Hand-over note: rural line utility visit, single-phase fuse protection

The customer needs a polymer drop-out fuse cutout for one phase of an overhead line. It protects pole transformers and serves as the visible disconnection point. A fault must melt the link and let the fuse holder fall open. A line worker then takes the holder down with an insulated stick, fits a new link on the ground and closes it again, all with the line live and without tools on the pole.

**What it must do**
- 15 kV, 100 A continuous, 60 Hz; break 10 kA asymmetrical.
- Stand a 110 kV lightning impulse across the open gap, and from live metal to the mounting with the mounting earthed.
- Creepage from either live end to the mounting: 250 mm or more. Farmland, light pollution.
- Open gap of 200 mm or more, visible from the ground.
- Open by stick with no more than 200 N, contacts greased.
- Decades outdoors in sun, rain and frost.

**What it must fit**
- Timber crossarm, flat face at least 125 mm deep, 90 mm thick.
- Closed height 500 mm at most, because the leads above and below stay where they are.
- 8.5 kg at most without its crossarm mounting; one person carries it up.
- Line and load cables: 35 mm² with lugs having an 8.4 mm hole. Earth lead: lug for M12.
- Fuse links to IEEE C37.42, type K, removable button, 1/4-28 UNF thread. Steady pull on the link's tail must stay under 45 N.
- Stick prongs up to 20 mm thick.

**Business**
20,000 a year. This is a mid-priced product: buyers compare prices, but a failed unit costs them a truck call, so it shouldn't be the cheapest on the shelf. Processes and suppliers are open.

**Design reasoning**

**Two live ends and one earthed middle**

When the fuse is closed both terminals are live, so the insulator must separate each of them from the crossarm. Mounting it by one end would leave that terminal with no insulation. I hold it in the middle.

At a planning value of about 0.6 kV/mm in air, 110 kV needs some 183 mm from live metal to the mounting on each side. The 500 mm height limit works against that. I choose a housing 328 mm long, which gives a closed height of about 430 mm from hinge to top stud. The shortest air path, from the spur under the upper contact arm to the band, is then about 98 mm. Reaching 183 mm on both sides would add about 150 mm and take the height to about 580 mm, and the closed fuse holder would have to stand further out as well. Both targets can't be met with this layout. I keep the height and report the impulse shortfall below.

**Rod for strength, silicone for weather**

A single cast-resin body would put bending, sun and surface leakage on the same material. I separate the jobs. A 32 mm pultruded glass-epoxy rod carries the load, and silicone moulded over it carries the weather. The contact is pushed up with at most 175 N at 188 mm from the axis, or 33 Nm. On the rod's 3,217 mm³ section modulus that is about 10 MPa.

Forged steel fittings and a centre sleeve are crimped on the rod before moulding. Twelve sheds of 106 mm diameter bring the creepage to about 298 mm at the upper end, measured from the terminal's foot, and about 305 mm at the lower.

**Why the link can't hold the holder up by itself**

The holder must shorten when the link melts, so that its top leaves the upper contact. I put a toggle joint between the tube and a trunnion that swings in the hinge. From journal axis to contact prong the holder measures 318 mm straight and 284 mm folded. Those 34 mm are well beyond the 8 mm depth of the contact notch.

The simple version ties the toggle straight with the link's tail. A contact force of 150 N acts 87 mm from the toggle pin, and a restraint 46 mm from that pin would carry 150 × 87 / 46 = 284 N. The tail is allowed 45 N.

So a latch takes the load. Two hooks on the lower ferrule are blocked by two rollers on a sprung flipper. The hooks are round about the flipper's pin, so the 284 N passes through that pin and doesn't turn the flipper. The tail only holds the flipper against its torsion spring, with an estimated 36 N. When the link melts, the flipper also jerks the tail out of the tube.

**An upper contact that grips and still lets go**

One blade that both carries the current and makes this force would tie its section to its stiffness. I use a stiff bronze arm with a coil spring above it and a copper braid around its pivot. The spring's rate is 70,000 × 3.5⁴ / (8 × 15.5³ × 3) = 118 N/mm. It is compressed 3.5 mm as fitted and about 1.3 mm more when closed, which makes about 560 N at 37 mm from the pivot, or 150 N at the prong 137 mm out. Flex and play will take some of this, so the contact can be set 2 mm up or down.

The contact is forged CuCr1Zr with a milled notch, silvered and greased. A ramp lifts the arm on closing and a barb keeps the prong in. A pull on the ring cams it out again.

**A hinge the holder can leave**

A fixed hinge pin would keep the holder on the pole, and the link has to be changed on the ground. The trunnion's 10 mm journals therefore lie in open slots inside the hinge cheeks. The hanging holder is lifted about 8 mm and drawn forward by a 9 mm bar. Shoulders in the hinge stand 0.3 mm over the trunnion's round ends and lock it in for the rest of the swing. Flats on those ends pass the shoulders only near the hanging position. From closed to hanging is 124°.

**Keeping 100 A out of the pivots**

No pin has to carry current. The braid is 35 mm², so 2.9 A/mm². Two beryllium copper leaves, each 22 × 0.8 mm, press outward on the trunnion and carry 2.8 A/mm² together. The 10 mm rod in the cap carries 1.3 A/mm².

**The tube and its one open end**

The tube is filament-wound glass-epoxy, 29 mm outside, with a vulcanised-fibre liner of 13 mm bore. The arc draws gas from the liner. The cap closes the top, so the gas leaves downward. The upper ferrule is screwed on with M28 × 1.5 thread, bonded and pinned. The lower one is bonded and pinned, which lets it be lined up with the upper in a jig. The pin holes are blind, so they don't breach the wall.

**Shapes that suit 20,000 a year**

- Terminals, arm, trunnion and ferrules are investment-cast aluminium bronze; the flipper is cast stainless steel. Cut from bar, most of the metal would become chips. Holes are drilled and the ferrules are bored from the solid.
- The hinge is investment-cast 42CrMo4, hardened because its lugs stop the falling holder.
- Band and bracket are sand-cast ductile iron, drafted, spot-faced and galvanised.
- Hood and leaves are stamped and bent, with holes clear of the bends.
- Cap, clamp stud and pins are cold-headed; the outer threads are rolled.
- Silicone is injected over the crimped core, which asks for sloped sheds and rounded rims.

Links, screws, clips, cable lugs, braid and the latch axle are bought to standard sizes.

**Order of assembly**

1. Crimp sleeve and fittings on the core; mould the housing.
2. Screw on the band halves.
3. Fit the upper terminal, then the arm with contact and spring, hood, pivot and limit screw.
4. Fit the lower terminal, leaves, load pad and hinge.
5. Bond liner and ferrules to the tube and pin the ferrules.
6. Pin flipper and tube into the trunnion; fit link and cap; clamp the tail with the toggle latched.
7. Hang the holder in the hinge and fit the bracket.
8. Grease the contacts, operate five times and set the contact.

The bracket is held by one M12 bolt, so it can go on the crossarm first and the cutout can be carried up without it.

**Check against the brief**

- Impulse to the earthed mounting, 110 kV: **missed**. 98 mm bears about 60 kV. Before release the bracket must be given a second insulator between the band and its earthed plate, with 183 mm of air of its own, so that it bears the 110 kV alone and the height stays. The cutout then stands further out from the crossarm, so the bending on the bracket and the reach of the leads have to be worked out.
- Impulse across the open gap: to be tested. The gap is about 255 mm, but the path by way of the band has only about 220 mm of air.
- Visible gap, 200 mm: met, about 255 mm.
- Creepage, 250 mm: met, 298 mm at the shorter end.
- Closed height, 500 mm: met, about 430 mm.
- Mass, 8.5 kg: estimated 7.5 kg without the bracket, to be weighed.
- 15 kV and 100 A continuous: temperature rise to be tested. The bought link's 20 mm² tail runs at 5 A/mm², the highest outside the fuse element.
- Breaking 10 kA, with its recoil: to be tested.
- Opening pull, 200 N: to be tested. I expect 105 to 170 N greased, but about 230 N once the grease has gone, so greasing belongs to the service.
- Tail pull, 45 N: estimated 36 N, to be tested.
- Stick prong, 20 mm: met at the ring, which is 24 mm inside; the hook's grip on the lifting bar is to be tested.
- Link change with the line live and no tools on the pole: provided for by the lift-out hinge; handling to be tested. On the way out the clamp stud passes under the lower terminal, where a snag could shake the holder off the stick above the worker. A free end 12 mm longer would have only about 0.2 mm to spare at 8 mm of lift and would strike from about 8.6 mm. I keep the end 24 mm long, which leaves about 3.2 mm of thread past the tightened nut. At the hanging angle, with the journals' play taken up, it passes about 3.7 mm clear even at the 11 mm of lift that the slots' mouths allow. If the holder tips back on the stick the stud rises, so that belongs to the handling test.
- Link thread and cable lugs: met, with 1/4-28 UNF, M8 and M12.
- Crossarm: met. The plate is 112 mm high and the longest fixing enters about 73 mm.
- Decades outdoors: to be tested.
- Price level: not costed.

One change named above is not yet in the model: its bracket still lacks the second insulator.

Nothing resets itself after a fault. The worker must straighten and latch the toggle when fitting the link.

design.py (build123d, millimetres) builds the pieces and their assembly, and ends with product, the parts list, where each made piece names the folder of its shop programs. Its other words: bodies: what moves as one, the first standing still; joins: how the copies of a body hold; joints: a tree, each at 0 in the pose drawn; stops: copies that meet at the end of a range; followers: pushed along until they touch; springs: their two ends; cables: drawn only; order: each copy with the way it comes from, and how far; show: about six seconds of the product at work; stands: false if it is held, hung or bolted down; mounted: what a wall, door or bench holds; part_of: the larger machine; in_place: wound, tied or threaded where it sits; yearly: how many are made in a year; spec: the ratings, loads, sizes and flows of such a product; turn: leaves its place by turning; tools: tool points with their payload. Part 1 of 2:

FILE: design.py
"""Polymer drop-out fuse cutout, 15 kV 100 A, with its holder open and its toggle folded."""
from functools import cache
from math import cos, radians, sin, tan

from build123d import *

HEIGHT = 135.5  # of the housing's lower end above the flipper

# Insulator, measured from the housing's lower end
HOUSING_L, TRUNK_R, SHED_R = 328, 33.5, 53
SHEDS, SHED_PITCH, FIRST_SHED = 6, 18, 36.5  # each side of the band
CORE_D, CRIMP_D = 32, 44
CRIMP_BORE, CRIMP_LEAD = 32.3, 0.5  # the bores and their lead-in, until they are crimped
FITTING_L, FITTING_FLOOR, SLEEVE_L = 62, 19, 60
BOSS_D, BOSS_H, PAD_D, PAD_X = 32, 4, 16, 36
LOWER_PAD, UPPER_PAD, LOWER_SCREW_X = 12, 20, -9
KEY_D, KEY_Z, KEY_FLATS, KEY_L = 22, 15, 14, 3  # the lower pad, whose flats keep the hinge from turning
FITTING_SHOULDER = [(BOSS_D / 2, 5, 3), (CRIMP_D / 2, 10, 3)]

# Band and crossarm bracket
BAND_Z, BAND_H, BAND_R, BAND_BORE_R, BAND_GAP = 166, 38, 51.5, 34, 1
BAND_SCREW_Z, BAND_SEAT, SPOT_D, SLEEVE_PAD_H = -3, 49.8, 17, 24
TONGUE_Z, TONGUE_T, TONGUE_W, TONGUE_LAP, SWIVEL_X = 10, 8, 44, 23, -95
DRAFT = 1.5  # of the sand castings' walls
PLATE_X, PLATE_T, PLATE_W, PLATE_H, PLATE_DRAFT = -105.5, 9, 100, 112, 1.2  # from the swivel bolt
PLATE_HOLES = [(y, z) for z in (31, -31) for y in (-27, 27)]  # for M12 fasteners in the crossarm
PLATE_SEAT, RIB_SEAT, M12_SPOT, LAP_W = PLATE_X - 2.5, 10, 26, 38
FLANGE = [(-110, -12), (-97, -16, 10), (-62, -TONGUE_T, 20), (-20, -TONGUE_T), (-20, 0), (-63, 0, 20), (-97, -8, 10), (-110, -3)]
RIB = [(-110, -6), (-97, -11), (-62, -3), (-20, -3), (-20, 10), (-62, 10, 40), (-110, 19)]
LAP = [(-30, -1.5), (17, -1.5), (17, 7, 2), (14, 11.5, 2), (-30, 11.5, 3)]

# Upper contact, measured from the arm's pivot, along the arm
ARM_PIVOT, DROOP, LIFT = (64, -10), 16, 3.1  # from the housing's top
ARM_W, BEAM_W = 29, 20
ROOT_W, LUG_Y = 17, 18  # the arm's root in its fork, and the seats of the braid's lugs
BRAID_D, PALM_T, BARREL_Z = 8.2, 2.5, 5.6
SPRING_X, SPRING_SEAT, SPRING_FLOOR = 37, -8, 3.5
HOOD_T, HOOD_W, HOOD_Z = 2.5, 30, 17  # inside
TAB_W, TAB_END, TAB_R, HOOD_HOLE = 22, -50, 5, 8.2
HOOD_SIDE = [(-12, 14.5), (-10, -11, 10), (8, -9.5, 15), (41, 2.5, 2), (43, 12.5, 2), (70, 12.5, 1.5), (70, 14.5)]
HOOD_BACK, NOSE_X, NOSE_L, NOSE_BEND = HOOD_SIDE[0][0], 73, 6, 15
STACK_X, BRAID_BOLT, ARM_BOLT, TIP_BOLT, BACKING_X = -43, (-34, 10.5), (57, 2), (120.5, 3), 136.5
EAR, EAR_T, STUD_SEAT, FOOT_T = (-22, 26), 10, 23, 4.5  # from the housing's top
TERMINAL_GAP = [(-12, 10), (20, 10), (20, -15), (-12, -15)]
END_PLATE = [(128.5, -5), (132, -7), (132, -19, 1), (141.5, -19), (146, -21, 1), (146, -17.5, 1), (141, -14, 2), (133, 23, 1.5), (128.5, 23, 1.5)]
POST_T, CONTACT_W, CONTACT_TOP, FORGE_DRAFT = 10, 18, -28, 3
CONTACT_SETTING = 2  # each way, in a slot under the bolt's head
POST = [(113.2, 14, 1.5), (113.2, -7, 10), (118, -31, 1.5), (134, -31), (134, -28.5), (129.5, -28.5, 2.5), (127.8, -7, 10), (127.8, 14, 1.5)]
FOOT = [(118, CONTACT_TOP, 1), (118, -33.5, 1.5), (126, -40.5, 1.5), (134, -40.5, 1.8), (134, -31.2, 2), (141.5, -37.5, 3), (164, -34, 1.5), (164, CONTACT_TOP - 1, 1.5), (145, CONTACT_TOP, 20)]
NOTCH = [(132.5, -43), (132.5, -28, 3), (142, -36, 2), (167, -32)]  # stop wall, barb and ramp, milled, silvered and greased
CONTACT_SPRING = dict(wire=3.5, outer=19, active_coils=3, free_length=28.5, fitted_length=HOOD_Z - SPRING_SEAT)

# Hinge and trunnion, measured from the journals
HINGE_PIN = (41, -32)  # from the housing's lower end
CLOSED, OVERTRAVEL, DROPPED = 40, 42, -84  # degrees of swing
HINGE_GAP, HINGE_W, HINGE_TAB, ROOF_Z, ROOF_T = 39, 52, 22, 25.6, 4
HINGE_CHEEK = [(-8, ROOF_Z + ROOF_T), (-9, 14, 20), (-13.5, 2, 20), (-14, -20, 8), (-6, -28, 6), (12, -28, 10), (12, ROOF_Z + ROOF_T)]
JOURNAL_D, JOURNAL_L, SLOT_W, SLOT_SPAN, LIP_Z, MOUTH_Z = 10, 46, 10.4, 47, 3, 16  # open slots inside the cheeks, out of which the holder lifts
STOP_LUG = 20  # its reach along the dropped trunnion
SHOULDER_X, SHOULDER_Z, SHOULDER_PLAY = -7, 15, 0.3  # over the trunnion's round ends, so that the holder can't lean past the contact
CHEEK_FLAT = 5.5  # on those ends: it passes the shoulders when the holder hangs
TERMINAL_BOLT, DISC_T, LUG_W = (-31.5, 2), 8, 22.4
LOAD_PAD = (16, 20, 6)  # the nut of the leaves' bolt, and the seat of the load's cable lug
LEAF_T, LEAF_W, LEAF_HOLE, LEAF_ROOT, LEAF_R, LEAF_CORNERS = 0.8, 22, 9, (-10.5, 8.5), 4, (8, 5)
LEAF_SLOPE, LEAF_PRESET, LEAD_IN, LEAD_IN_L = 5, 4, 30, 7  # the leaves spring outward against the trunnion
GAP, CHEEK_W, LINK_W, BOSS_W, CHEEK_R = 28, 35, 37, 38, 11
LIFTING_BAR, LIFTING_D = (28, 1), 9  # between the cheeks, for the hook stick
FLIPPER_PIN, ANCHOR_PIN, TOGGLE_PIN = (62, -47), (86, -65), (108, -50)
CHEEK = [(-CHEEK_R, CHEEK_R, CHEEK_R), (33, CHEEK_R, 18), (50, -5, 30), (67, -14, 7), (73.5, -44, 5), (92, -54), (86, -79), (72, -75, 15), (54, -61, 15), (48.5, -45, 30), (44, -25, 15), (30, -CHEEK_R, 12),
         (7, -CHEEK_R, 5), (1.5, -CHEEK_FLAT, 3), (-CHEEK_R, -CHEEK_FLAT, 5)]
PANEL = [(47, -9, 2), (63.5, -17, 4), (68, -37, 2), (52, -35, 2), (48.5, -23, 10), (41, -14, 2)]
STUD_AT, STUD_SLOPE, STUD_BAR, BAR_H = (41, -38.5), 27, 12, 13
STUD_NECK, STUD_COLLAR, STUD_L, STUD_IN = 5.5, 3, 24, 11  # the free end is short, to pass under the lower terminal when the holder is lifted out
TAIL_D, TAIL_SQUEEZED, TAIL_LOOP = 5, 4, 16  # the link's tail: free, under the nut, and across its turn
STUD_HEX, CUP_D, CUP_LIP = 10, 18.5, 1  # the collar is a cup that takes the whole turn
STUD_THREADS = [(8, -STUD_IN, -1.5), (6, STUD_NECK + STUD_COLLAR + 2, STUD_L)]
PIN_D, PIN_HOLE, PIN_HEAD = 7.9, 8, (12, 3)
GROOVE_D, GROOVE_W, PIN_END = 6, 0.75, 2.5  # for a DIN 6799 clip
PIVOT_GRIP = BOSS_W + 1

# Fuse holder, measured along the tube from the level of the toggle pin
LEAN, FOLD, TUBE_OFFSET = 19, 20, 25
TUBE_D, SPOUT_D = 29, 19
LINER_D, BORE_D, FERRULE_BORE, LINK_L = 16, 13, 29.1, 130
TUBE_FOOT, SPOUT_FOOT, TUBE_TOP = -18.5, -28, 230
TUBE_THREAD, TUBE_NECK, NECK_D, THREAD_FROM, THREAD_TO = 28, 214, 26, 216.5, 226.5  # into the upper ferrule
FERRULE_R, COLLAR_R, LOWER_FOOT, LOWER_TOP = 17.5, 18.5, -15.5, 17
UPPER_FOOT, UPPER_TOP, UPPER_PIN_Z, KNOB_Z, PIN_SEAT = 207, 240.5, 211, 235, 19
CAP_SEAT, CAP_D, CAP_T, CAP_THREAD, CAP_SOCKET = 238.5, 15, 6, 12, (8, 4.5)
ROD_D, ROD_FOOT, LINK_THREAD, LINK_STUD = 10, 180, 6.35, 9  # arc-shortening rod, tapped 1/4-28 UNF for an IEEE C37.42 link with a removable button
PRONG_X, PRONG_R, PRONG_Z, PRONG_W = 11.5, 3.5, 250.5, 14
INNER_PRONG = [(-5, UPPER_TOP), (-5, 253, 6), (-17.5, 253, 4), (-17.5, 244.5, 3), (-13, 244.5), (-13, UPPER_TOP)]
RING, RING_R, RING_WIRE, RING_WEB = (43, 221.5), 14.5, 5, 5.6
FOLD_STOP_X = -19  # the folded toggle's stop

# Flipper and latch, measured from the flipper's pin
LATCHED, FLICK = 10, 70  # degrees of the flipper
FLIPPER_W, FLIPPER_GAP, PADDLE_Z, PADDLE_T, FORK_X, FORK_W, HORN_X = 20, 14.8, -23, 6.5, 57, 10, 69.5
FLIPPER_SIDE = [(-3.5, -6), (2.7, -13, 1), (0.3, -17.5, 1), (21, -22.5), (50, PADDLE_Z - PADDLE_T), (FORK_X, PADDLE_Z - PADDLE_T), (FORK_X, PADDLE_Z), (28, -12, 10), (4, 5)]
PADDLE = [(48.5, -13, 2), (75.5, -13, 4), (84.5, -8, 2), (84.5, 8, 2), (75.5, 13, 4), (48.5, 13, 2)]
TAIL_BAR, TAIL_BAR_D = (54, -24.5), 6.5  # the tail lies round it, in the paddle's open fork
ROLLER_ARM, ROLLER_TURN, ROLLER_D, ROLLER_W, AXLE_D, AXLE_L = 12.5, 62, 8, 3.7, 3, 26
HOOK = [(0, -1), (4.9, -9), (12, -6), (15.5, 0, 8), (17, 9.5, 6), (42, 16), (36, 34), (21, 22.5, 15), (2, 17, 9), (4.8, 0)]  # with the toggle straight
ROLLER_PLAY, HOOK_PLAY, HOOK_T = 0.05, 0.2, 3.3
COIL_WIRE, COIL_R, COIL_PITCH, COIL_TURNS, COIL_LEGS, ARBOR_D = 2.5, 9, 2.6, 5, (31, 14, 49), 14
LEG_IN, LEG_OUT, COIL_PRELOAD, CRANK, CRANK_R = 114.9, -56, 78, 33, 6  # the long leg is cranked round the rollers' axle

UP, LOW = (Align.CENTER, Align.CENTER, Align.MIN), (Align.CENTER, Align.CENTER, Align.MAX)
FRONT, BACK, RIGHT, LEFT, DOWN = Rot(90, 0, 0), Rot(-90, 0, 0), Rot(0, 90, 0), Rot(0, -90, 0), Rot(180, 0, 0)
M6_CLEAR, M8_CLEAR, M12_CLEAR = 6.6, 9, 13.5
RUN_OUT = 1.6  # pitches drilled past a thread
PITCH = {5: 0.8, 6: 1, 8: 1.25, 10: 1.5, 12: 1.75, LINK_THREAD: 0.907}
FINE = 1.5  # pitch of the cap and of the tube


def at(point, y=0, turn=0):
    """The place at point (x, z), turned clockwise as seen from the front."""
    return Pos(point[0], y, point[1]) * Rot(0, turn, 0)


def profile(*corners, plane=Plane.XZ):
    """A face through corners (x, z), or (x, z, radius)."""
    with BuildSketch() as sketch:
        Polygon(*[c[:2] for c in corners], align=None)
        for x, z, radius in (c for c in corners if len(c) == 3):
            fillet(sketch.vertices().sort_by_distance((x, z, 0))[0], radius)
    return plane * sketch.sketch


def across(face, width, mode=Mode.ADD):
    """Extrudes a side profile evenly about the middle plane."""
    extrude(face, width / 2, both=True, mode=mode)


def drafted(corners, width, draft, parting=Plane.XZ):
    """Extrudes an outline to both sides of the parting, with draft."""
    half = extrude(profile(*corners, plane=Plane.XY), width / 2, taper=draft, mode=Mode.PRIVATE)
    add([parting * half, parting * half.mirror(Plane.XY)])


def boss(place, d, width):
    with Locations(place * FRONT):
        Cylinder(d / 2, width)


def round_sides(part, radius):
    """Rounds the edges of the front and back faces."""
    faces = part.faces().group_by(Axis.Y)
    fillet([e for f in faces[0] + faces[-1] for e in f.outer_wire().edges()], radius)


def drill(holes):
    """Each hole is (place, diameter, depth) or, if tapped, (place, diameter, depth, pitch); it runs down the place's -z."""
    for place, d, depth, *pitch in holes:
        with Locations(place):
            Cylinder(d / 2, depth, align=LOW, mode=Mode.SUBTRACT)
            if pitch:
                Cylinder((d - pitch[0]) / 2, depth + RUN_OUT * pitch[0], align=LOW, mode=Mode.SUBTRACT)


def through(place, d, width):
    return place * Pos(0, -width / 2) * FRONT, d, width + 1


def tapped(place, d, depth):
    return place, d, depth, PITCH[d]


ON_TOP = at(ARM_PIVOT, turn=DROOP)
ON_END_PLATE = Pos(BACKING_X, 0, -19) * DOWN
ON_STUD = at(STUD_AT, turn=STUD_SLOPE) * LEFT
ON_FLIPPER = at(FLIPPER_PIN, turn=LEAN)
ON_ROLLER = Rot(0, ROLLER_TURN, 0) * Pos(ROLLER_ARM, 0)  # on the flipper
ON_LATCH = (at(TOGGLE_PIN, turn=LEAN + FOLD) * Pos(TUBE_OFFSET, 0)).inverse() * at(FLIPPER_PIN, turn=LEAN + FOLD)  # the flipper's pin, on the straight holder
SIDE_TAP = {z: tapped(Pos(PAD_X, 0, z) * RIGHT, 8, 12) for z in (LOWER_PAD, UPPER_PAD)}
END_TAP = {LOWER_PAD: tapped(Pos(LOWER_SCREW_X, 0, -BOSS_H) * DOWN, 8, 14), UPPER_PAD: tapped(Pos(0, 0, -BOSS_H) * DOWN, 10, 15.5)}
SLEEVE_TAPS = [tapped(Pos(0, 0, BAND_SCREW_Z) * side * Pos(0, 0, BAND_BORE_R + 0.5), 8, 13) for side in (RIGHT, LEFT)]
UPPER_TERMINAL_HOLES = [
    (Pos(0, 0, STUD_SEAT), 11, STUD_SEAT), (Pos(PAD_X, 0, -UPPER_PAD) * LEFT, M8_CLEAR, FOOT_T + 1), through(ON_TOP, PIN_HOLE, HOOD_W),
    through(ON_TOP * at(BRAID_BOLT), M6_CLEAR, 2 * LUG_Y), tapped(ON_TOP * Pos(STACK_X, 0, HOOD_Z), 6, 15), tapped(at(EAR, EAR_T / 2) * BACK, 8, EAR_T + 3)]
ARM_HOLES = [
    through(Pos(), PIN_HOLE, ROOT_W), through(at(ARM_BOLT), M6_CLEAR, 2 * LUG_Y),
    (Pos(SPRING_X, 0, SPRING_SEAT - SPRING_FLOOR) * DOWN, 8.5, SPRING_FLOOR + 1), tapped(ON_END_PLATE, 5, 8.5)]
CONTACT_HOLES = [tapped(at(TIP_BOLT, -POST_T / 2) * FRONT, 6, POST_T + 2.5)]
HINGE_HOLES = [(at((PAD_X - HINGE_PIN[0], LOWER_PAD - HINGE_PIN[1])) * LEFT, M8_CLEAR, FOOT_T + 1)]
LOWER_TERMINAL_HOLES = [through(at(HINGE_PIN) * at(TERMINAL_BOLT), M8_CLEAR, LUG_W), (Pos(LOWER_SCREW_X, 0, -BOSS_H), M8_CLEAR, DISC_T + 1)]
LOAD_PAD_HOLES = [tapped(Pos(0, 0, LOAD_PAD[2]), 8, LOAD_PAD[2] + 3)]
TRUNNION_HOLES = [*(through(at(p), PIN_HOLE, BOSS_W) for p in (FLIPPER_PIN, ANCHOR_PIN, TOGGLE_PIN)), tapped(ON_STUD, 8, STUD_BAR + 3)]
FLIPPER_HOLES = [through(Pos(), PIN_HOLE, FLIPPER_W), through(ON_ROLLER, AXLE_D, FLIPPER_W)]
LOWER_PINS = [side * Pos(0, 0, PIN_SEAT) for side in (FRONT, BACK)]
UPPER_PIN = Pos(-PIN_SEAT, 0, UPPER_PIN_Z) * LEFT
LOWER_FERRULE_HOLES = [through(Pos(-TUBE_OFFSET, 0), PIN_HOLE, GAP), *((p, 4, 6) for p in LOWER_PINS)]
UPPER_FERRULE_HOLES = [(UPPER_PIN, 4, 6)]
CAP_HOLES = [tapped(Pos(0, 0, ROD_FOOT) * DOWN, LINK_THREAD, LINK_STUD + 2)]
TUBE_HOLES = [(p * Pos(0, 0, TUBE_D / 2 - PIN_SEAT), 4, 3.7) for p in (*LOWER_PINS, UPPER_PIN)]  # blind, so that the wall stays tight


# Insulator
@cache
def make_core():
    with BuildPart() as core:
        with Locations((0, 0, FITTING_FLOOR)):
            Cylinder(CORE_D / 2, HOUSING_L - 2 * FITTING_FLOOR, align=UP)
    return core.part


def pad(pad_z):
    """The axis and the diameter of a fitting's side pad."""
    z, d = (KEY_Z, KEY_D) if pad_z == LOWER_PAD else (pad_z, PAD_D)
    return Pos(0, 0, z) * RIGHT, d


@cache
def make_fitting(pad_z, solid=False, bore=CORE_D):
    axis, d = pad(pad_z)
    with BuildPart() as fitting:
        revolve(profile((0, -BOSS_H), (BOSS_D / 2, -BOSS_H), *FITTING_SHOULDER, (CRIMP_D / 2, FITTING_L), (0, FITTING_L), plane=Plane.YZ), Axis.Z)
        with Locations(axis):
            Cylinder(d / 2, PAD_X, align=UP)
        fillet(fitting.edges(Select.NEW), 2)
        if not solid:
            drill([(Pos(0, 0, FITTING_L), bore, FITTING_L - FITTING_FLOOR), SIDE_TAP[pad_z], END_TAP[pad_z]])
            if pad_z == LOWER_PAD:
                with Locations([(PAD_X, way * (KEY_FLATS + KEY_D) / 2, KEY_Z) for way in (1, -1)]):
                    Box(2 * KEY_L, KEY_D, KEY_D, mode=Mode.SUBTRACT)
    return fitting.part


def make_lower_fitting():
    return make_fitting(LOWER_PAD)


def make_upper_fitting():
    return make_fitting(UPPER_PAD)


@cache
def make_sleeve(solid=False, bore=CORE_D):
    low = BAND_BORE_R + (TONGUE_Z + BAND_H / 2) * tan(radians(DRAFT))
    with BuildPart() as sleeve:
        with BuildSketch(Plane.YZ), Locations((0, BAND_SCREW_Z)):
            SlotOverall(SLEEVE_PAD_H, PAD_D, rotation=90)
        extrude(amount=low, both=True)
        with Locations((0, 0, -BAND_H / 2)):  # the pads' ends fit the band's drafted bore
            Cone(low, BAND_BORE_R, TONGUE_Z + BAND_H / 2, align=UP, rotation=(0, 0, 90), mode=Mode.INTERSECT)
        Cylinder(CRIMP_D / 2, SLEEVE_L, rotation=(0, 0, 90))
        fillet(sleeve.edges(Select.NEW), 2)
        if not solid:
            drill([(Pos(0, 0, SLEEVE_L / 2), bore, SLEEVE_L), *SLEEVE_TAPS])
    return sleeve.part


IN_HOUSING = [Pos(), Pos(0, 0, HOUSING_L) * DOWN, Pos(0, 0, BAND_Z)]  # lower fitting, upper fitting, sleeve


@cache
def make_housing():
    shed = [(TRUNK_R, -3, 2.5), (SHED_R, -1.2, 1), (SHED_R, 1.2, 1), (TRUNK_R, 6.5, 3)]
    levels = sorted(BAND_Z + way * (FIRST_SHED + i * SHED_PITCH) for way in (-1, 1) for i in range(SHEDS))
    with BuildPart() as housing:
        revolve(profile((0, 0), (TRUNK_R, 0, 3), *((r, level + z, e) for level in levels for r, z, e in shed), (TRUNK_R, HOUSING_L, 7), (0, HOUSING_L), plane=Plane.YZ), Axis.Z)
        for place, insert in zip(IN_HOUSING, (make_fitting(LOWER_PAD, True), make_fitting(UPPER_PAD, True), make_sleeve(True))):
            add(place * insert, mode=Mode.SUBTRACT)
        add(make_core(), mode=Mode.SUBTRACT)
    return housing.part


# Mounting
@cache
def make_band(rear, cast=False):
    """Half a band on the +x side, with lightening pockets underneath; the rear half has the tongue."""
    parting, top, gap = Plane.XY.offset(TONGUE_Z), BAND_H / 2, BAND_GAP / 2
    up, down = ((top + z) * tan(radians(DRAFT)) for z in (-TONGUE_Z, TONGUE_Z))
    with BuildPart() as band:
        revolve(profile((BAND_R, TONGUE_Z), (BAND_R - up, top, 1.5), (BAND_BORE_R + up, top, 1.5), (BAND_BORE_R, TONGUE_Z),
                        (BAND_BORE_R + down, -top, 1.5), (BAND_R - down, -top, 1.5), plane=Plane.YZ.rotated((0, 0, 180))), Axis.Z, 180)
        across(profile((-5, top), (gap + up, top), (gap, TONGUE_Z), (gap + down, -top), (-5, -top)), 3 * BAND_R, Mode.SUBTRACT)
        middle = (BAND_R + BAND_BORE_R) / 2
        with BuildSketch(Plane.XY.offset(-BAND_H / 2)):
            for start in (22, -72):  # pockets
                SlotArc(Edge.make_circle(middle, start_angle=start, end_angle=start + 50), 7)
        extrude(amount=11, taper=3, mode=Mode.SUBTRACT)
        if rear:
            end, side = TONGUE_LAP - SWIVEL_X, TONGUE_W / 2
            drafted([(middle - 3, -side), (end, -side, 3), (end, side, 3), (middle - 3, side)], TONGUE_T, 3, parting)
        fillet([e for e in band.edges() if e.is_interior], 2)
        if not cast:
            seat = Pos(BAND_SEAT, 0, BAND_SCREW_Z) * RIGHT
            drill([(seat * Pos(0, 0, 5), SPOT_D, 5), (seat, M8_CLEAR, BAND_SEAT - 30)])
            drill([(Pos(-SWIVEL_X, 0, TONGUE_Z + TONGUE_T / 2), M12_CLEAR, TONGUE_T)] * rear)
    return band.part


def make_front_band():
    return make_band(False)


def make_rear_band():
    return make_band(True)


@cache
def make_bracket(cast=False):
    with BuildPart() as bracket:
        drafted(FLANGE, TONGUE_W, DRAFT)
        drafted(RIB, 17, DRAFT)
        fillet([e for e in bracket.edges(Select.NEW) if e.is_interior], 2)
        drafted(LAP, LAP_W, DRAFT)
        back = PLATE_X - PLATE_T
        drafted([(back, -PLATE_H / 2), (PLATE_X, -PLATE_H / 2), (PLATE_X, PLATE_H / 2), (back, PLATE_H / 2)], PLATE_W, PLATE_DRAFT)
        fillet([e for e in bracket.edges().filter_by(Axis.X) if abs(e.center().Y) > TONGUE_W], 8)
        with Locations(Pos(PLATE_X - 1, 0, 2) * RIGHT):  # the rib swells into the plate
            Cone(17, 7, 20, align=UP, rotation=(0, 0, 90))
        if not cast:
            with Locations((-TONGUE_LAP - 1, 0, 0)):  # the tongue's seat, whose step keeps the cutout from turning
                Box(50, 60, 10, align=(Align.MIN, Align.CENTER, Align.MAX), mode=Mode.SUBTRACT)
            for seat in [Pos(0, 0, RIB_SEAT), *(Pos(PLATE_SEAT, y, z) * RIGHT for y, z in PLATE_HOLES)]:
                drill([(seat * Pos(0, 0, 3), M12_SPOT, 3), (seat, M12_CLEAR, RIB_SEAT + 1)])
    return bracket.part


# Upper contact
@cache
def make_upper_terminal(cast=False):
    with BuildPart() as terminal:
        across(ON_TOP * profile((-20, 14), (6, 14, 2), (9, -9, 8), (-8, -8, 7), (-12, 4), (-20, 4)), HOOD_W - 0.6)  # fork
        across(ON_TOP * profile((-54, HOOD_Z), (5, HOOD_Z, 1), (5, 11), (-20, 4), (-54, 7)), TAB_W)
        across(ON_TOP * profile((-41, HOOD_Z, 2), (-18, HOOD_Z), (-18, 4), (-41, 4, 2)), ARM_W)
        across(ON_TOP * profile((-20, HOOD_Z, 2), (-12.5, HOOD_Z, 2), (-12.5, 2, 3), (-20, 2, 3)), 2 * LUG_Y - 1)  # shoulder
        across(ON_TOP * profile(*TERMINAL_GAP), ROOT_W + 1, mode=Mode.SUBTRACT)
        across(profile((PAD_X, 6), (PAD_X, -UPPER_PAD - 8.5, 2), (PAD_X + FOOT_T, -UPPER_PAD - 8.5, 2), (PAD_X + FOOT_T, -9, 5), (47, 0), (47, 6)), 20)  # foot
        across(profile((0, 11), (18, 11), (18, 20.5), (0, 22.5)), TAB_W - 1)
        across(profile((0, 12), (-16, 12, 3), (-30, 15), (-30, 34, 7.5), (-14, 34, 7.5), (-14, 22.5, 1), (0, 22.5)), EAR_T)  # ear for the line's cable lug
        extrude(Pos(0, EAR_T / 2) * profile((-38, 14, 1), (-8, 14), (-8, 17.5), (-38, 17.5, 1)), EAR_T + 4, dir=(0, -1, 0))  # rib, flush with the lug's seat
        revolve(profile((0, BOSS_H), (8.5, BOSS_H), (8.5, 10.5, 1), (12, 10.5, 1), (12, STUD_SEAT, 1), (0, STUD_SEAT)), Axis.Z)
        boss(ON_TOP * at(BRAID_BOLT, LUG_Y / 2), 12, LUG_Y)
        boss(ON_TOP * at((-24, 13)), 5, ARM_W + 3)
        if not cast:
            drill(UPPER_TERMINAL_HOLES)
    return terminal.part


@cache
def make_hood():
    t, flat, end = HOOD_T, HOOD_W / 2 - HOOD_T, HOOD_SIDE[-1][0]
    with BuildPart() as hood:
        with BuildSketch(Plane.YZ.offset(HOOD_BACK)), Locations((0, HOOD_Z - 20)):
            RectangleRounded(HOOD_W + 2 * t, 40 + 2 * t, 2 * t)
            RectangleRounded(HOOD_W, 40, t, mode=Mode.SUBTRACT)
        extrude(amount=end - HOOD_BACK)
        across(profile(*HOOD_SIDE, (end, 30), (HOOD_BACK, 30)), 50, mode=Mode.INTERSECT)
        extrude(profile((TAB_END, -TAB_W / 2, TAB_R), (NOSE_X, -TAB_W / 2), (NOSE_X, TAB_W / 2), (TAB_END, TAB_W / 2, TAB_R), plane=Plane.XY.offset(HOOD_Z)), t)
        bend = Axis((NOSE_X, 0, HOOD_Z - t), (0, 1, 0))
        revolve(hood.faces().sort_by(Axis.X)[-1], bend, NOSE_BEND)
        nose = profile((0, -TAB_W / 2), (NOSE_L, -TAB_W / 2, TAB_R), (NOSE_L, TAB_W / 2, TAB_R), (0, TAB_W / 2), plane=Plane((NOSE_X, 0, HOOD_Z)))
        extrude(nose.rotate(bend, NOSE_BEND), t)
        drill([through(Pos(), HOOD_HOLE, HOOD_W + 2 * t), *((Pos(x, 0, HOOD_Z + t), M6_CLEAR, t) for x in (STACK_X, SPRING_X))])
    return hood.part


@cache
def arm_pockets():
    """The rooms for the spring and the contact's post, open upward; the end plate's slot and claws, open forward."""
    with BuildPart() as upward:
        with BuildSketch(Plane.XY.offset(-4)), Locations((SPRING_X - 5, 0)):
            SlotOverall(31, 21)
        extrude(amount=60)
        with Locations((SPRING_X, 0, SPRING_SEAT)):
            Cylinder(10, 10, align=UP)
        across(Pos(0, 0.3) * profile((113, -6), (128, -6), (128, 56), (113, 56)), POST_T + 0.6)  # the post is drawn against the front wall
    with BuildPart() as forward:
        with BuildSketch(Plane.YZ.offset(128)), Locations((0, 14.5)):
            SlotOverall(7.5, 5, rotation=90)
            with Locations((0, 9)):
                RectangleRounded(17, 6, 2)
        with BuildSketch(Plane.YZ.offset(142)), Locations((0, -19)):
            Rectangle(12, 10)
        extrude(amount=60)
    return upward.part, forward.part


@cache
def make_arm(cast=False):
    floor = SPRING_SEAT - SPRING_FLOOR
    with BuildPart() as arm:
        across(profile((11, 8, 2), (11, -8, 2), (22, -8, 3), (25, floor, 3), (49, floor, 3), (52, -7, 3), (70, -7, 1.5), (70, 12, 1.5), (44, 12, 5), (40, 8, 5)), ARM_W)
        across(profile(*END_PLATE), ARM_W)
        round_sides(arm, 0.8)
        across(profile((-8, -7.5, 7), (14, -7.5), (14, 7.5), (-8, 7.5, 7)), ROOT_W)
        across(profile((68, -5), (131, -5), (131, 11), (68, 11)), BEAM_W)
        across(profile((68, 9), (112, 9), (112, 11), (68, 11)), BEAM_W + 3)  # rim
        across(profile((44, -9), (44, -17, 1.5), (52, -13.5, 1.5), (55, -6), (50, -6)), 10)  # gusset beside the spur
        boss(at(ARM_BOLT, (LUG_Y + 0.5 * cast) / 2), 14, LUG_Y + 0.5 * cast)
        add(arm_pockets(), mode=Mode.SUBTRACT)
        with BuildSketch(Plane.XZ), Locations(TIP_BOLT):
            SlotCenterToCenter(2 * CONTACT_SETTING, M6_CLEAR, rotation=90)
        extrude(amount=BEAM_W, mode=Mode.SUBTRACT)
        if not cast:
            drill(ARM_HOLES)
    return arm.part


@cache
def make_contact(forged=False):
    with BuildPart() as contact:
        drafted(POST, POST_T, FORGE_DRAFT)
        drafted(FOOT, CONTACT_W, FORGE_DRAFT)
        if not forged:
            across(profile(*NOTCH, (NOTCH[-1][0], NOTCH[0][1])), CONTACT_W + 2, Mode.SUBTRACT)
            drill(CONTACT_HOLES)
    return contact.part


# Lower hinge
@cache
def hinge_pockets():
    """The journals' slots and the seat for the pad's flats, open upward; the gap between the cheeks and the slots' mouths, open forward."""
    back, r = PAD_X - HINGE_PIN[0], SLOT_W / 2
    with BuildPart() as upward:
        with BuildSketch(Plane.XZ) as slot, Locations((0, 50 - r)):
            SlotOverall(100, SLOT_W, rotation=90)
        across(slot.sketch, SLOT_SPAN)
        Box(20, CHEEK_W, 200, mode=Mode.SUBTRACT)
        with Locations((back, 0, KEY_Z - KEY_D / 2 - 0.5 - HINGE_PIN[1])):
            Box(10, KEY_FLATS + 0.1, 60, align=(Align.MAX, Align.CENTER, Align.MIN))
    with BuildPart() as forward:
        across(profile((-16, ROOF_Z), (60, ROOF_Z), (60, -30), (-16, -30)), HINGE_GAP)
        across(profile((0, MOUTH_Z), (60, MOUTH_Z), (60, LIP_Z), (0, LIP_Z)), SLOT_SPAN)
    return upward.part, forward.part


@cache
def make_hinge(cast=False):
    back, screw, top, side = PAD_X - HINGE_PIN[0], LOWER_PAD - HINGE_PIN[1], ROOF_Z + ROOF_T, HINGE_W / 2
    ribs = back - KEY_L + 0.2
    with BuildPart() as hinge:
        across(profile((ribs, top), (12, top), (back + FOOT_T, top + 5.5, 3), (back + FOOT_T, screw + 13), (ribs, screw + 13)), HINGE_W)
        half = [(side, top - 1), (side, top + 1), (HINGE_TAB / 2, top + 5.5, 8), (HINGE_TAB / 2, screw + 12, 8)]
        tab = profile(*half, *((-y, *rest) for y, *rest in reversed(half)), plane=Plane.YZ)
        extrude(tab, 20, both=True, mode=Mode.INTERSECT)
        across(profile(*HINGE_CHEEK), HINGE_W)
        for z, d, proud in ((0, 14, 0.8), (0, 9, 2.5), (19, 6, 0.7), (-15, 6, 0.7)):
            boss(Pos(2 * bool(z), 0, z), d, HINGE_W + 2 * proud)
        add(hinge_pockets(), mode=Mode.SUBTRACT)
        with BuildSketch(mode=Mode.PRIVATE) as lug:
            add(Rot(0, 0, DROPPED) * profile((0, -CHEEK_R), (STOP_LUG, -CHEEK_R, 1), (STOP_LUG, -30), (0, -30), plane=Plane.XY))
            add(profile((SHOULDER_X, -2), (SHOULDER_X, SHOULDER_Z, 1), (-20, SHOULDER_Z), (-20, -2), plane=Plane.XY))
            Circle(CHEEK_R + SHOULDER_PLAY, mode=Mode.SUBTRACT)
            add(profile(*HINGE_CHEEK, plane=Plane.XY), mode=Mode.INTERSECT)
        for way in (1, -1):  # lugs that stop the dropped trunnion, and the shoulders above them
            across(Pos(0, way * (HINGE_GAP + GAP + 1) / 4) * (Plane.XZ * lug.sketch), (HINGE_GAP - GAP - 1) / 2)
        if not cast:
            drill(HINGE_HOLES)
    return hinge.part


@cache
def make_lower_terminal(cast=False):
    x, z = HINGE_PIN[0] + TERMINAL_BOLT[0], HINGE_PIN[1] + TERMINAL_BOLT[1]
    with BuildPart() as terminal:
        with BuildSketch(Plane.XY.offset(-BOSS_H)) as disc:
            RegularPolygon(21, 6)
            fillet(disc.vertices(), 6)
        extrude(amount=-DISC_T)
        across(profile((x - 9, -BOSS_H - DISC_T), (x + 8, -BOSS_H - DISC_T), (x + 8, z - 9, 8), (x - 9, z - 9, 7)), LUG_W)
        if not cast:
            drill(LOWER_TERMINAL_HOLES)
    return terminal.part


def make_load_pad():
    with BuildPart() as plate:
        Box(*LOAD_PAD, align=UP)
        drill(LOAD_PAD_HOLES)
    return plate.part


LEAF_RISE = (GAP - LUG_W) / 2 - LEAF_T
LEAF_SPAN = (LEAF_RISE - (2 * LEAF_R + LEAF_T) * (1 - cos(radians(LEAF_SLOPE)))) / sin(radians(LEAF_SLOPE))
LEAF_BENDS = [(LEAF_SLOPE, LEAF_SPAN), (-LEAF_SLOPE - LEAD_IN, LEAD_IN_L)]


@cache
def make_leaf():
    with BuildPart() as leaf:
        with BuildLine(Plane.XZ) as path:
            edge = Line(*((x, LEAF_T / 2) for x in LEAF_ROOT))
            for turn, length in LEAF_BENDS:
                edge = JernArc(edge @ 1, edge % 1, LEAF_R + LEAF_T / 2, turn)
                edge = Line(edge @ 1, edge @ 1 + length * (edge % 1))
        with BuildSketch(Plane.YZ.offset(LEAF_ROOT[0])):
            Rectangle(LEAF_W, LEAF_T, align=(Align.CENTER, Align.MIN))
        sweep(path=path.wire())
        for end, radius in zip((slice(2), slice(-2, None)), LEAF_CORNERS):
            fillet(leaf.edges().filter_by(lambda e: abs(e.length - LEAF_T) < 1e-4).sort_by(Axis.X)[end], radius)
        Hole(LEAF_HOLE / 2)
    return leaf.part


@cache
def make_trunnion(cast=False):
    lobe = TUBE_OFFSET + FOLD_STOP_X - 0.05  # meets the ferrule when the toggle is folded
    with BuildPart() as trunnion:
        across(profile(*CHEEK), CHEEK_W)
        round_sides(trunnion, 1)
        with BuildSketch(Plane.XZ, mode=Mode.PRIVATE) as link:
            with Locations(ANCHOR_PIN):
                Circle(14.5)
            with Locations(TOGGLE_PIN):
                Circle(9)
            SlotCenterPoint((Vector(ANCHOR_PIN) + Vector(TOGGLE_PIN)) / 2, TOGGLE_PIN, 16)
            fillet([v for v in link.vertices() if abs((Vector(v) - Vector(ANCHOR_PIN)).length - 14.5) < 0.01 and v.Y > ANCHOR_PIN[1] - 1 and v.X < ANCHOR_PIN[0] + 14.4], 6)
            add(Pos(TOGGLE_PIN) * Rot(0, 0, -LEAN) * profile((-6, 4), (-3, 11.5, 3), (lobe, 11.5, 1), (lobe, 4), plane=Plane.XY))
        across(link.sketch, LINK_W)
        with BuildSketch(Plane.XZ, mode=Mode.PRIVATE) as collar:
            Circle(9)
            add(profile(*CHEEK, plane=Plane.XY), mode=Mode.INTERSECT)
        across(collar.sketch, BOSS_W)
        for centre, d in (((17, 0), 9), (FLIPPER_PIN, 15), (ANCHOR_PIN, 17), (TOGGLE_PIN, 13)):
            boss(at(centre), d, BOSS_W)
        boss(at(LIFTING_BAR), 5, LINK_W)
        boss(Pos(), JOURNAL_D, JOURNAL_L)
        across(Pos(0, -CHEEK_W / 2) * profile(*PANEL), 1, Mode.SUBTRACT)
        drill([(at((56, -22), -CHEEK_W / 2) * FRONT, 4, 1.5)])
        with BuildSketch(Plane.XZ), Locations((61, -28)):  # window in the far cheek
            SlotOverall(15, 7, rotation=102)
        extrude(amount=-CHEEK_W, mode=Mode.SUBTRACT)
        Box(300, GAP, 300, mode=Mode.SUBTRACT)
        boss(at(LIFTING_BAR), LIFTING_D, GAP + 1)
        across(at(STUD_AT, turn=STUD_SLOPE) * profile(*((x, z * BAR_H / 2, 1.5) for x, z in ((0, -1), (STUD_BAR, -1), (STUD_BAR, 1), (0, 1)))), CHEEK_W - 3)
        if not cast:
            drill(TRUNNION_HOLES)
    return trunnion.part


def blank_r(d, pitch=0):
    """The radius of a shank before its thread is rolled."""
    return round((d - 0.65 * (pitch or PITCH[d])) / 2, 2)


STUD_CUP = [(CUP_D / 2, STUD_NECK), (CUP_D / 2, STUD_NECK + STUD_COLLAR + CUP_LIP), (TAIL_LOOP / 2 + 0.3, STUD_NECK + STUD_COLLAR + CUP_LIP),
            (TAIL_LOOP / 2, STUD_NECK + STUD_COLLAR), (blank_r(6), STUD_NECK + STUD_COLLAR)]


@cache
def make_stud():
    with BuildPart() as stud:
        revolve(profile((0, -STUD_IN), (blank_r(8), -STUD_IN), (blank_r(8), STUD_NECK), *STUD_CUP, (blank_r(6), STUD_L), (0, STUD_L)), Axis.Z)
        with BuildSketch():
            RegularPolygon(STUD_HEX / 2, 6, major_radius=False)
        extrude(amount=STUD_NECK)
        for d, start, end in STUD_THREADS:
            with Locations((0, 0, start)):
                Cylinder(d / 2, end - start, align=UP)
    return stud.part


@cache
def flipper_gap():
    """The room for the spring, and the open fork for the link's tail."""
    with BuildPart() as gap:
        with Locations((FORK_X + 1, 0)):
            Box(70, FLIPPER_GAP, 140, align=(Align.MAX, Align.CENTER, Align.CENTER))
            Box(140, FORK_W, 140)
    return gap.part


@cache
def make_flipper(cast=False):
    with BuildPart() as flipper:
        across(profile(*FLIPPER_SIDE), FLIPPER_W)
        boss(Pos(), 15, FLIPPER_W)
        drill([through(ON_FLIPPER.inverse() * at(ANCHOR_PIN), PIN_HOLE, FLIPPER_W)])  # the anchor pin is its upper stop
        extrude(profile(*PADDLE, plane=Plane.XY.offset(PADDLE_Z)), -PADDLE_T)
        with Locations((HORN_X, 0, PADDLE_Z + 6.3)):  # horns that guide the tail
            Cylinder(8, 17, align=LOW)
        add(flipper_gap(), mode=Mode.SUBTRACT)
        boss(at(TAIL_BAR), TAIL_BAR_D, FLIPPER_GAP)
        if not cast:
            drill(FLIPPER_HOLES)
    return flipper.part


def make_roller():
    return pipe(ROLLER_D, AXLE_D + ROLLER_PLAY, 0, ROLLER_W)


COIL_SWEEP = round(360 * COIL_TURNS + LEG_OUT - LEG_IN, 1)


@cache
def make_flipper_spring():
    with BuildPart() as spring:
        with BuildLine() as path:
            coil = Helix(COIL_PITCH, COIL_PITCH * COIL_SWEEP / 360, COIL_R)
            leg = Line((COIL_R, -COIL_LEGS[0]), coil @ 0)
            out = Line(coil @ 1, coil @ 1 + Vector(0, COIL_LEGS[1]).rotate(Axis.Z, COIL_SWEEP))
            crank = JernArc(out @ 1, out % 1, CRANK_R, CRANK)
            Line(crank @ 1, crank @ 1 + COIL_LEGS[2] * (crank % 1))
        with BuildSketch(Plane(leg @ 0, z_dir=leg % 0)):
            Circle(COIL_WIRE / 2)
        sweep(path=path.wire())
    return spring.part


@cache
def make_pivot_pin():
    r, end = PIN_D / 2, -PIVOT_GRIP - GROOVE_W
    with BuildPart() as pin:
        revolve(profile((0, PIN_HEAD[1]), (PIN_HEAD[0] / 2, PIN_HEAD[1], 1), (PIN_HEAD[0] / 2, 0), (r, 0), (r, -PIVOT_GRIP), (GROOVE_D / 2, -PIVOT_GRIP),
                        (GROOVE_D / 2, end), (r, end), (r, end - PIN_END, 0.5), (0, end - PIN_END)), Axis.Z)
    return pin.part


@cache
def pipe(outer, inner, low, high):
    with BuildPart() as part:
        with BuildSketch(Plane.XY.offset(low)):
            Circle(outer / 2)
            Circle(inner / 2, mode=Mode.SUBTRACT)
        extrude(amount=high - low)
    return part.part


def make_contact_spring():
    size = CONTACT_SPRING
    return pipe(size["outer"], size["outer"] - 2 * size["wire"], 0, size["fitted_length"])


# Fuse holder
@cache
def make_tube():
    r, neck, crest = TUBE_D / 2, NECK_D / 2, TUBE_THREAD / 2
    with BuildPart() as tube:
        revolve(profile((LINER_D / 2, SPOUT_FOOT), (SPOUT_D / 2, SPOUT_FOOT), (SPOUT_D / 2, TUBE_FOOT), (r, TUBE_FOOT), (r, TUBE_NECK), (neck, TUBE_NECK), (neck, THREAD_FROM),
                        (crest, THREAD_FROM), (crest, THREAD_TO), (neck, THREAD_TO + crest - neck), (neck, TUBE_TOP), (LINER_D / 2, TUBE_TOP), plane=Plane.XZ.rotated((0, 0, 45))), Axis.Z)
        drill(TUBE_HOLES)
        for place, d, depth in TUBE_HOLES:
            with Locations(place * Pos(0, 0, -depth)):
                Cone(0, d / 2, 0.3 * d, align=LOW, mode=Mode.SUBTRACT)
    return tube.part


def make_liner():
    return pipe(LINER_D - 0.1, BORE_D, SPOUT_FOOT, TUBE_TOP)


@cache
def hook_gap():
    with BuildPart() as gap, Locations((-TUBE_OFFSET, 0)):
        Box(100, GAP - 0.6 - 2 * HOOK_T, 100, align=(Align.MAX, Align.CENTER, Align.CENTER))
    return gap.part


@cache
def make_lower_ferrule(cast=False):
    track = Edge.make_circle(ROLLER_ARM, start_angle=-120, end_angle=FOLD - LATCHED - ROLLER_TURN + 2)
    with BuildSketch(Plane.XZ) as hook:  # its nose is round about the flipper's pin, so the toggle's load doesn't pull on the link
        add(profile(*HOOK, plane=Plane.XY))
        SlotArc(track, ROLLER_D + 2 * HOOK_PLAY, mode=Mode.SUBTRACT)
        Circle(PIN_HOLE / 2, mode=Mode.SUBTRACT)  # this seat on the flipper's pin stops the straight toggle
        fillet(hook.vertices().sort_by(Axis.Y)[0], 0.8)
    with BuildPart() as ferrule:
        across(ON_LATCH * hook.sketch, GAP - 0.6)
        add(hook_gap(), mode=Mode.SUBTRACT)
        revolve(profile((0, LOWER_FOOT), (COLLAR_R, LOWER_FOOT, 1), (COLLAR_R, -10, 0.5), (FERRULE_R, -9), (FERRULE_R, 7.5), (COLLAR_R, 8.5, 0.5), (COLLAR_R, LOWER_TOP, 1.5), (0, LOWER_TOP)), Axis.Z)
        across(profile((-TUBE_OFFSET, 8), (-15, 12), (-10, 12), (-10, -14), (-19, -14, 2), (-TUBE_OFFSET, -8)), GAP - 0.6)  # lug
        boss(Pos(-TUBE_OFFSET, 0), 16, GAP - 0.6)
        across(profile((FOLD_STOP_X, 8, 0.5), (-5, 8), (-5, 13), (FOLD_STOP_X, 13, 1)), CHEEK_W)
        across(profile((15.5, -8), (21.5, -8, 1), (21.5, -15), (20.5, -16), (20.5, -23, 2), (15.5, -23, 2)), 10)  # lug
        boss(at((18, -19.5)), 4, 12)
        boss(Pos(), 10, 2 * PIN_SEAT)
        if not cast:
            drill([(Pos(0, 0, LOWER_TOP), FERRULE_BORE, LOWER_TOP - LOWER_FOOT), *LOWER_FERRULE_HOLES])
    return ferrule.part


@cache
def make_upper_ferrule(cast=False):
    (x, z), inner, outer = RING, PRONG_X - PRONG_R, PRONG_X + PRONG_R
    with BuildPart() as ferrule:
        revolve(profile((0, UPPER_FOOT), (COLLAR_R, UPPER_FOOT, 1), (COLLAR_R, UPPER_FOOT + 8, 0.5), (FERRULE_R, UPPER_FOOT + 9), (FERRULE_R, UPPER_TOP - 4),
                        (COLLAR_R, UPPER_TOP - 3, 0.5), (COLLAR_R, UPPER_TOP, 1), (0, UPPER_TOP)), Axis.Z)
        across(profile((16, z - 8), (21, z - 5, 4), (x - RING_R + 0.9, z - 5), (x - RING_R, z), (x - RING_R + 0.9, z + 5), (21, z + 5, 4), (16, z + 8)), RING_WEB)
        across(profile((14, z - 6), (20.5, z - 4, 1), (20.5, z + 4, 1), (14, z + 6)), 10)
        boss(at((24, z)), 4, RING_WEB + 2)
        with Locations(at(RING) * FRONT):
            Torus(RING_R, RING_WIRE / 2)
        across(profile((inner, UPPER_TOP), (outer, UPPER_TOP), (outer, 243.5), (18, 243.5, 1), (18, 247.5, 1), (outer, 247.5), (outer, PRONG_Z), (inner, PRONG_Z)), PRONG_W)
        boss(at((PRONG_X, PRONG_Z)), 2 * PRONG_R, PRONG_W)  # this prong is the moving contact
        across(profile(*INNER_PRONG), PRONG_W)
        boss(at((-12.5, 248.8)), 6.5, PRONG_W + 2)
        drill([through(at((-12.5, 248.8)), 3, PRONG_W + 2), (Pos(0, 0, 260), CAP_D + 0.6, 260 - UPPER_TOP)])
        for place, d in ((UPPER_PIN, 7), (Pos(-PIN_SEAT - 2, 0, KNOB_Z) * LEFT, 6), (Pos(0, -COLLAR_R, KNOB_Z - 1) * FRONT, 3)):
            with Locations(place):
                Cylinder(d / 2, 5, align=LOW)
        if not cast:
            foot, top = Pos(0, 0, UPPER_FOOT) * DOWN, Pos(0, 0, UPPER_TOP)
            drill([(foot, FERRULE_BORE, TUBE_NECK + 0.5 - UPPER_FOOT), (foot, TUBE_THREAD, TUBE_TOP - RUN_OUT * FINE - UPPER_FOOT, FINE),
                   (top, CAP_D + 0.5, UPPER_TOP - CAP_SEAT), (top, CAP_THREAD, UPPER_TOP - TUBE_TOP), *UPPER_FERRULE_HOLES])
    return ferrule.part


CAP_SHANK = [(0, ROD_FOOT), (ROD_D / 2, ROD_FOOT), (ROD_D / 2, TUBE_TOP - 1), (blank_r(CAP_THREAD, FINE), TUBE_TOP), (blank_r(CAP_THREAD, FINE), CAP_SEAT)]


@cache
def make_cap():  # tightened on its shoulder between the prongs; it carries the link on its rod
    with BuildPart() as cap:
        revolve(profile(*CAP_SHANK, (CAP_D / 2, CAP_SEAT), (CAP_D / 2, CAP_SEAT + CAP_T, 0.5), (0, CAP_SEAT + CAP_T)), Axis.Z)
        with Locations((0, 0, TUBE_TOP)):
            Cylinder(CAP_THREAD / 2, CAP_SEAT - FINE - TUBE_TOP, align=UP)
        with BuildSketch(Plane.XY.offset(CAP_SEAT + CAP_T)):
            RegularPolygon(CAP_SOCKET[0] / 2, 6, major_radius=False)
        extrude(amount=-CAP_SOCKET[1], mode=Mode.SUBTRACT)
        drill(CAP_HOLES)
    return cap.part


# Bought parts
HEX = {5: (8, 3.5, 4.7), 6: (10, 4, 5.2), 8: (13, 5.3, 6.8), 10: (16, 6.4, 8.4), 12: (18, 7.5, 10.8)}  # across flats, head, nut
WASHER = {6: (12, 6.4, 1.6), 8: (16, 8.4, 1.6), 12: (24, 13, 2.5)}
LOCK_WASHER = {6: (11.8, 6.1, 1.6), 8: (14.8, 8.1, 2), 10: (18.1, 10.2, 2.2), 12: (21.1, 12.2, 2.5)}
CONICAL_WASHER = {6: (14, 6.4, 1.5), 8: (18, 8.4, 2)}  # drawn flat, as tightened


def hexagon(flats, height):
    with BuildPart() as head:
        with BuildSketch():
            RegularPolygon(flats / 2, 6, major_radius=False, rotation=30)
        extrude(amount=height)
        revolve(profile((0, 0), (flats, 0), (flats, height - flats / 4), (flats * 0.48, height), (0, height)), Axis.Z, mode=Mode.INTERSECT)
    return head.part


@cache
def bolt(d, length):
    with BuildPart() as part:
        add(hexagon(*HEX[d][:2]))
        Cylinder(d / 2, length, align=LOW)
    return part.part


@cache
def screw(d, length, head, high, edge, socket=0):
    with BuildPart() as part:
        revolve(profile((0, high), (head / 2, high, edge), (head / 2, 0), (d / 2, 0), (d / 2, -length), (0, -length)), Axis.Z)
        if socket:
            with BuildSketch(Plane.XY.offset(high)):
                RegularPolygon(socket / 2, 6, major_radius=False)
            extrude(amount=-high / 2, mode=Mode.SUBTRACT)
    return part.part


@cache
def nut(d, height=0):
    with BuildPart() as part:
        add(hexagon(HEX[d][0], height or HEX[d][2]))
        Hole(d / 2)
    return part.part


def washer(d, sizes=WASHER):
    return pipe(*sizes[d][:2], 0, sizes[d][2])


@cache
def rod(d, length):
    with BuildPart() as part:
        Cylinder(d / 2, length, align=LOW)
    return part.part


def make_axle():
    with BuildPart() as axle:
        Cylinder(AXLE_D / 2, AXLE_L, align=UP)
        chamfer(axle.edges().filter_by(GeomType.CIRCLE), 0.3)
    return axle.part


@cache
def make_clip():
    with BuildPart() as clip:
        add(pipe(12, GROOVE_D, 0, 0.7))
        with Locations((5, 0)):
            Box(10, 5.3, 2, mode=Mode.SUBTRACT)
    return clip.part

@cache
def make_cable_lug():  # lug M6 for 35 mm2
    with BuildPart() as lug:
        extrude(profile((-7.5, -7.5, 7), (16, -7.5, 3), (16, 7.5, 3), (-7.5, 7.5, 7), plane=Plane.XY), PALM_T)
        Hole(3.2)
        with Locations(Pos(10, 0, BARREL_Z) * RIGHT):
            Cylinder(5.5, 17, align=UP)
        drill([(Pos(27, 0, BARREL_Z) * RIGHT, BRAID_D, 14)])
    return lug.part


def make_fuse_link():  # IEEE C37.42 link with its button taken off, and the element in its sleeve
    with BuildPart() as link:
        revolve(profile((0, LINK_STUD), (LINK_THREAD / 2, LINK_STUD), (LINK_THREAD / 2, 0), (4.5, 0), (4.5, -LINK_L), (0, -LINK_L)), Axis.Z)
    return link.part


# Where the groups stand
BASE = Pos(0, 0, HEIGHT)
BAND = BASE * Pos(0, 0, BAND_Z)
MOUNT = BAND * Pos(SWIVEL_X, 0, TONGUE_Z + TONGUE_T / 2)
TOP = BASE * Pos(0, 0, HOUSING_L)
ARM = TOP * ON_TOP
HINGE = BASE * at(HINGE_PIN)
STUD = HINGE * ON_STUD
FLIPPER = HINGE * ON_FLIPPER
HOLDER = HINGE * at(TOGGLE_PIN, turn=LEAN) * Pos(TUBE_OFFSET, 0)
COIL = HINGE * at(FLIPPER_PIN) * FRONT * Rot(0, 0, LEG_IN - 90) * Pos(0, 0, -COIL_PITCH * COIL_SWEEP / 720)
CRANKED_LEG = COIL * Rot(0, 0, COIL_SWEEP) * Pos(COIL_R - CRANK_R, COIL_LEGS[1], COIL_PITCH * COIL_SWEEP / 360) * Rot(0, 0, CRANK)
PIVOTS = [ARM, *(HINGE * at(p) for p in (FLIPPER_PIN, ANCHOR_PIN, TOGGLE_PIN))]
ROLLERS = [FLIPPER * ON_ROLLER * side * Pos(0, 0, (GAP + FLIPPER_W) / 4 - ROLLER_W / 2) for side in (FRONT, BACK)]
PLATE_SEATS = [MOUNT * Pos(PLATE_SEAT, y, z) * RIGHT for y, z in PLATE_HOLES]
BAND_SEATS = [BAND * Pos(0, 0, BAND_SCREW_Z) * side * Pos(0, 0, BAND_SEAT) for side in (RIGHT, LEFT)]
FOOT_SEATS = [BASE * Pos(PAD_X + FOOT_T, 0, z) * RIGHT for z in (LOWER_PAD, HOUSING_L - UPPER_PAD)]
LUGS = [ARM * at(BRAID_BOLT, LUG_Y) * BACK, ARM * at(ARM_BOLT, LUG_Y, 180) * BACK]
BRAID_SEATS = [ARM * at(p, -ARM_W / 2) * FRONT for p in (BRAID_BOLT, ARM_BOLT)]
TIP_SEAT, HOOD_SEAT = ARM * at(TIP_BOLT, -BEAM_W / 2) * FRONT, ARM * Pos(STACK_X, 0, HOOD_Z + HOOD_T)
DISC_SEAT = BASE * Pos(LOWER_SCREW_X, 0, -BOSS_H - DISC_T) * DOWN
LINE_SEAT = TOP * at(EAR, EAR_T / 2) * BACK  # bolt M8 for a cable lug
LEAF_SEATS = [HINGE * at(TERMINAL_BOLT) * side * Pos(0, 0, LUG_W / 2) for side in (FRONT, BACK)]
LOAD_SEAT = LEAF_SEATS[1] * Pos(0, 0, LEAF_T + LOAD_PAD[2])  # stud M8 for a cable lug
CLAMP_SEAT = STUD * Pos(0, 0, STUD_NECK + STUD_COLLAR + TAIL_SQUEEZED)
LIMIT_SEAT = ARM * Pos(SPRING_X, 0, SPRING_SEAT - SPRING_FLOOR) * DOWN  # the spur under the arm is the nut that limits its fall


def front(place, point, width):
    return place * at(point, -width / 2) * FRONT


def raised(place, by):
    return place * Pos(0, 0, by)


def xyz(place, *point):
    return [round(v, 2) for v in (place * Pos(*point)).position]


def way(place, *direction):
    return [round(v, 3) for v in (place * Pos(*direction)).position - place.position]


def made(material, finish, **more):
    return {"material": material, "finish": finish, **more}


def bought(name, finish="zinc steel", **more):
    return {"bought": name, "finish": finish, **more}


def thread(male, d, start, end, pitch=0):
    return {"male": male, "d": d, "pitch": pitch or PITCH[d], "from": [0, 0, start], "to": [0, 0, end]}


def copies(name, *numbers):
    return [f"{name}-{n}" for n in numbers or (1,)]


def put(direction, travel, *names):
    """One step for each piece, in turn, from the same side."""
    return [{"put": [n if n[0] == "@" or n[-1].isdigit() and "-" in n else n + "-1"], "from": direction, "travel": travel} for n in names]


def hinge(name, on, moves, place, axis, limits, **more):
    return {"name": name, "type": "hinge", "on": on, "moves": moves, "at": xyz(place, 0, 0, 0), "axis": axis, "range": limits, **more}


BRONZE, STEEL, GALVANISED = "bronze CuAl10", "stainless steel", "zinc steel"
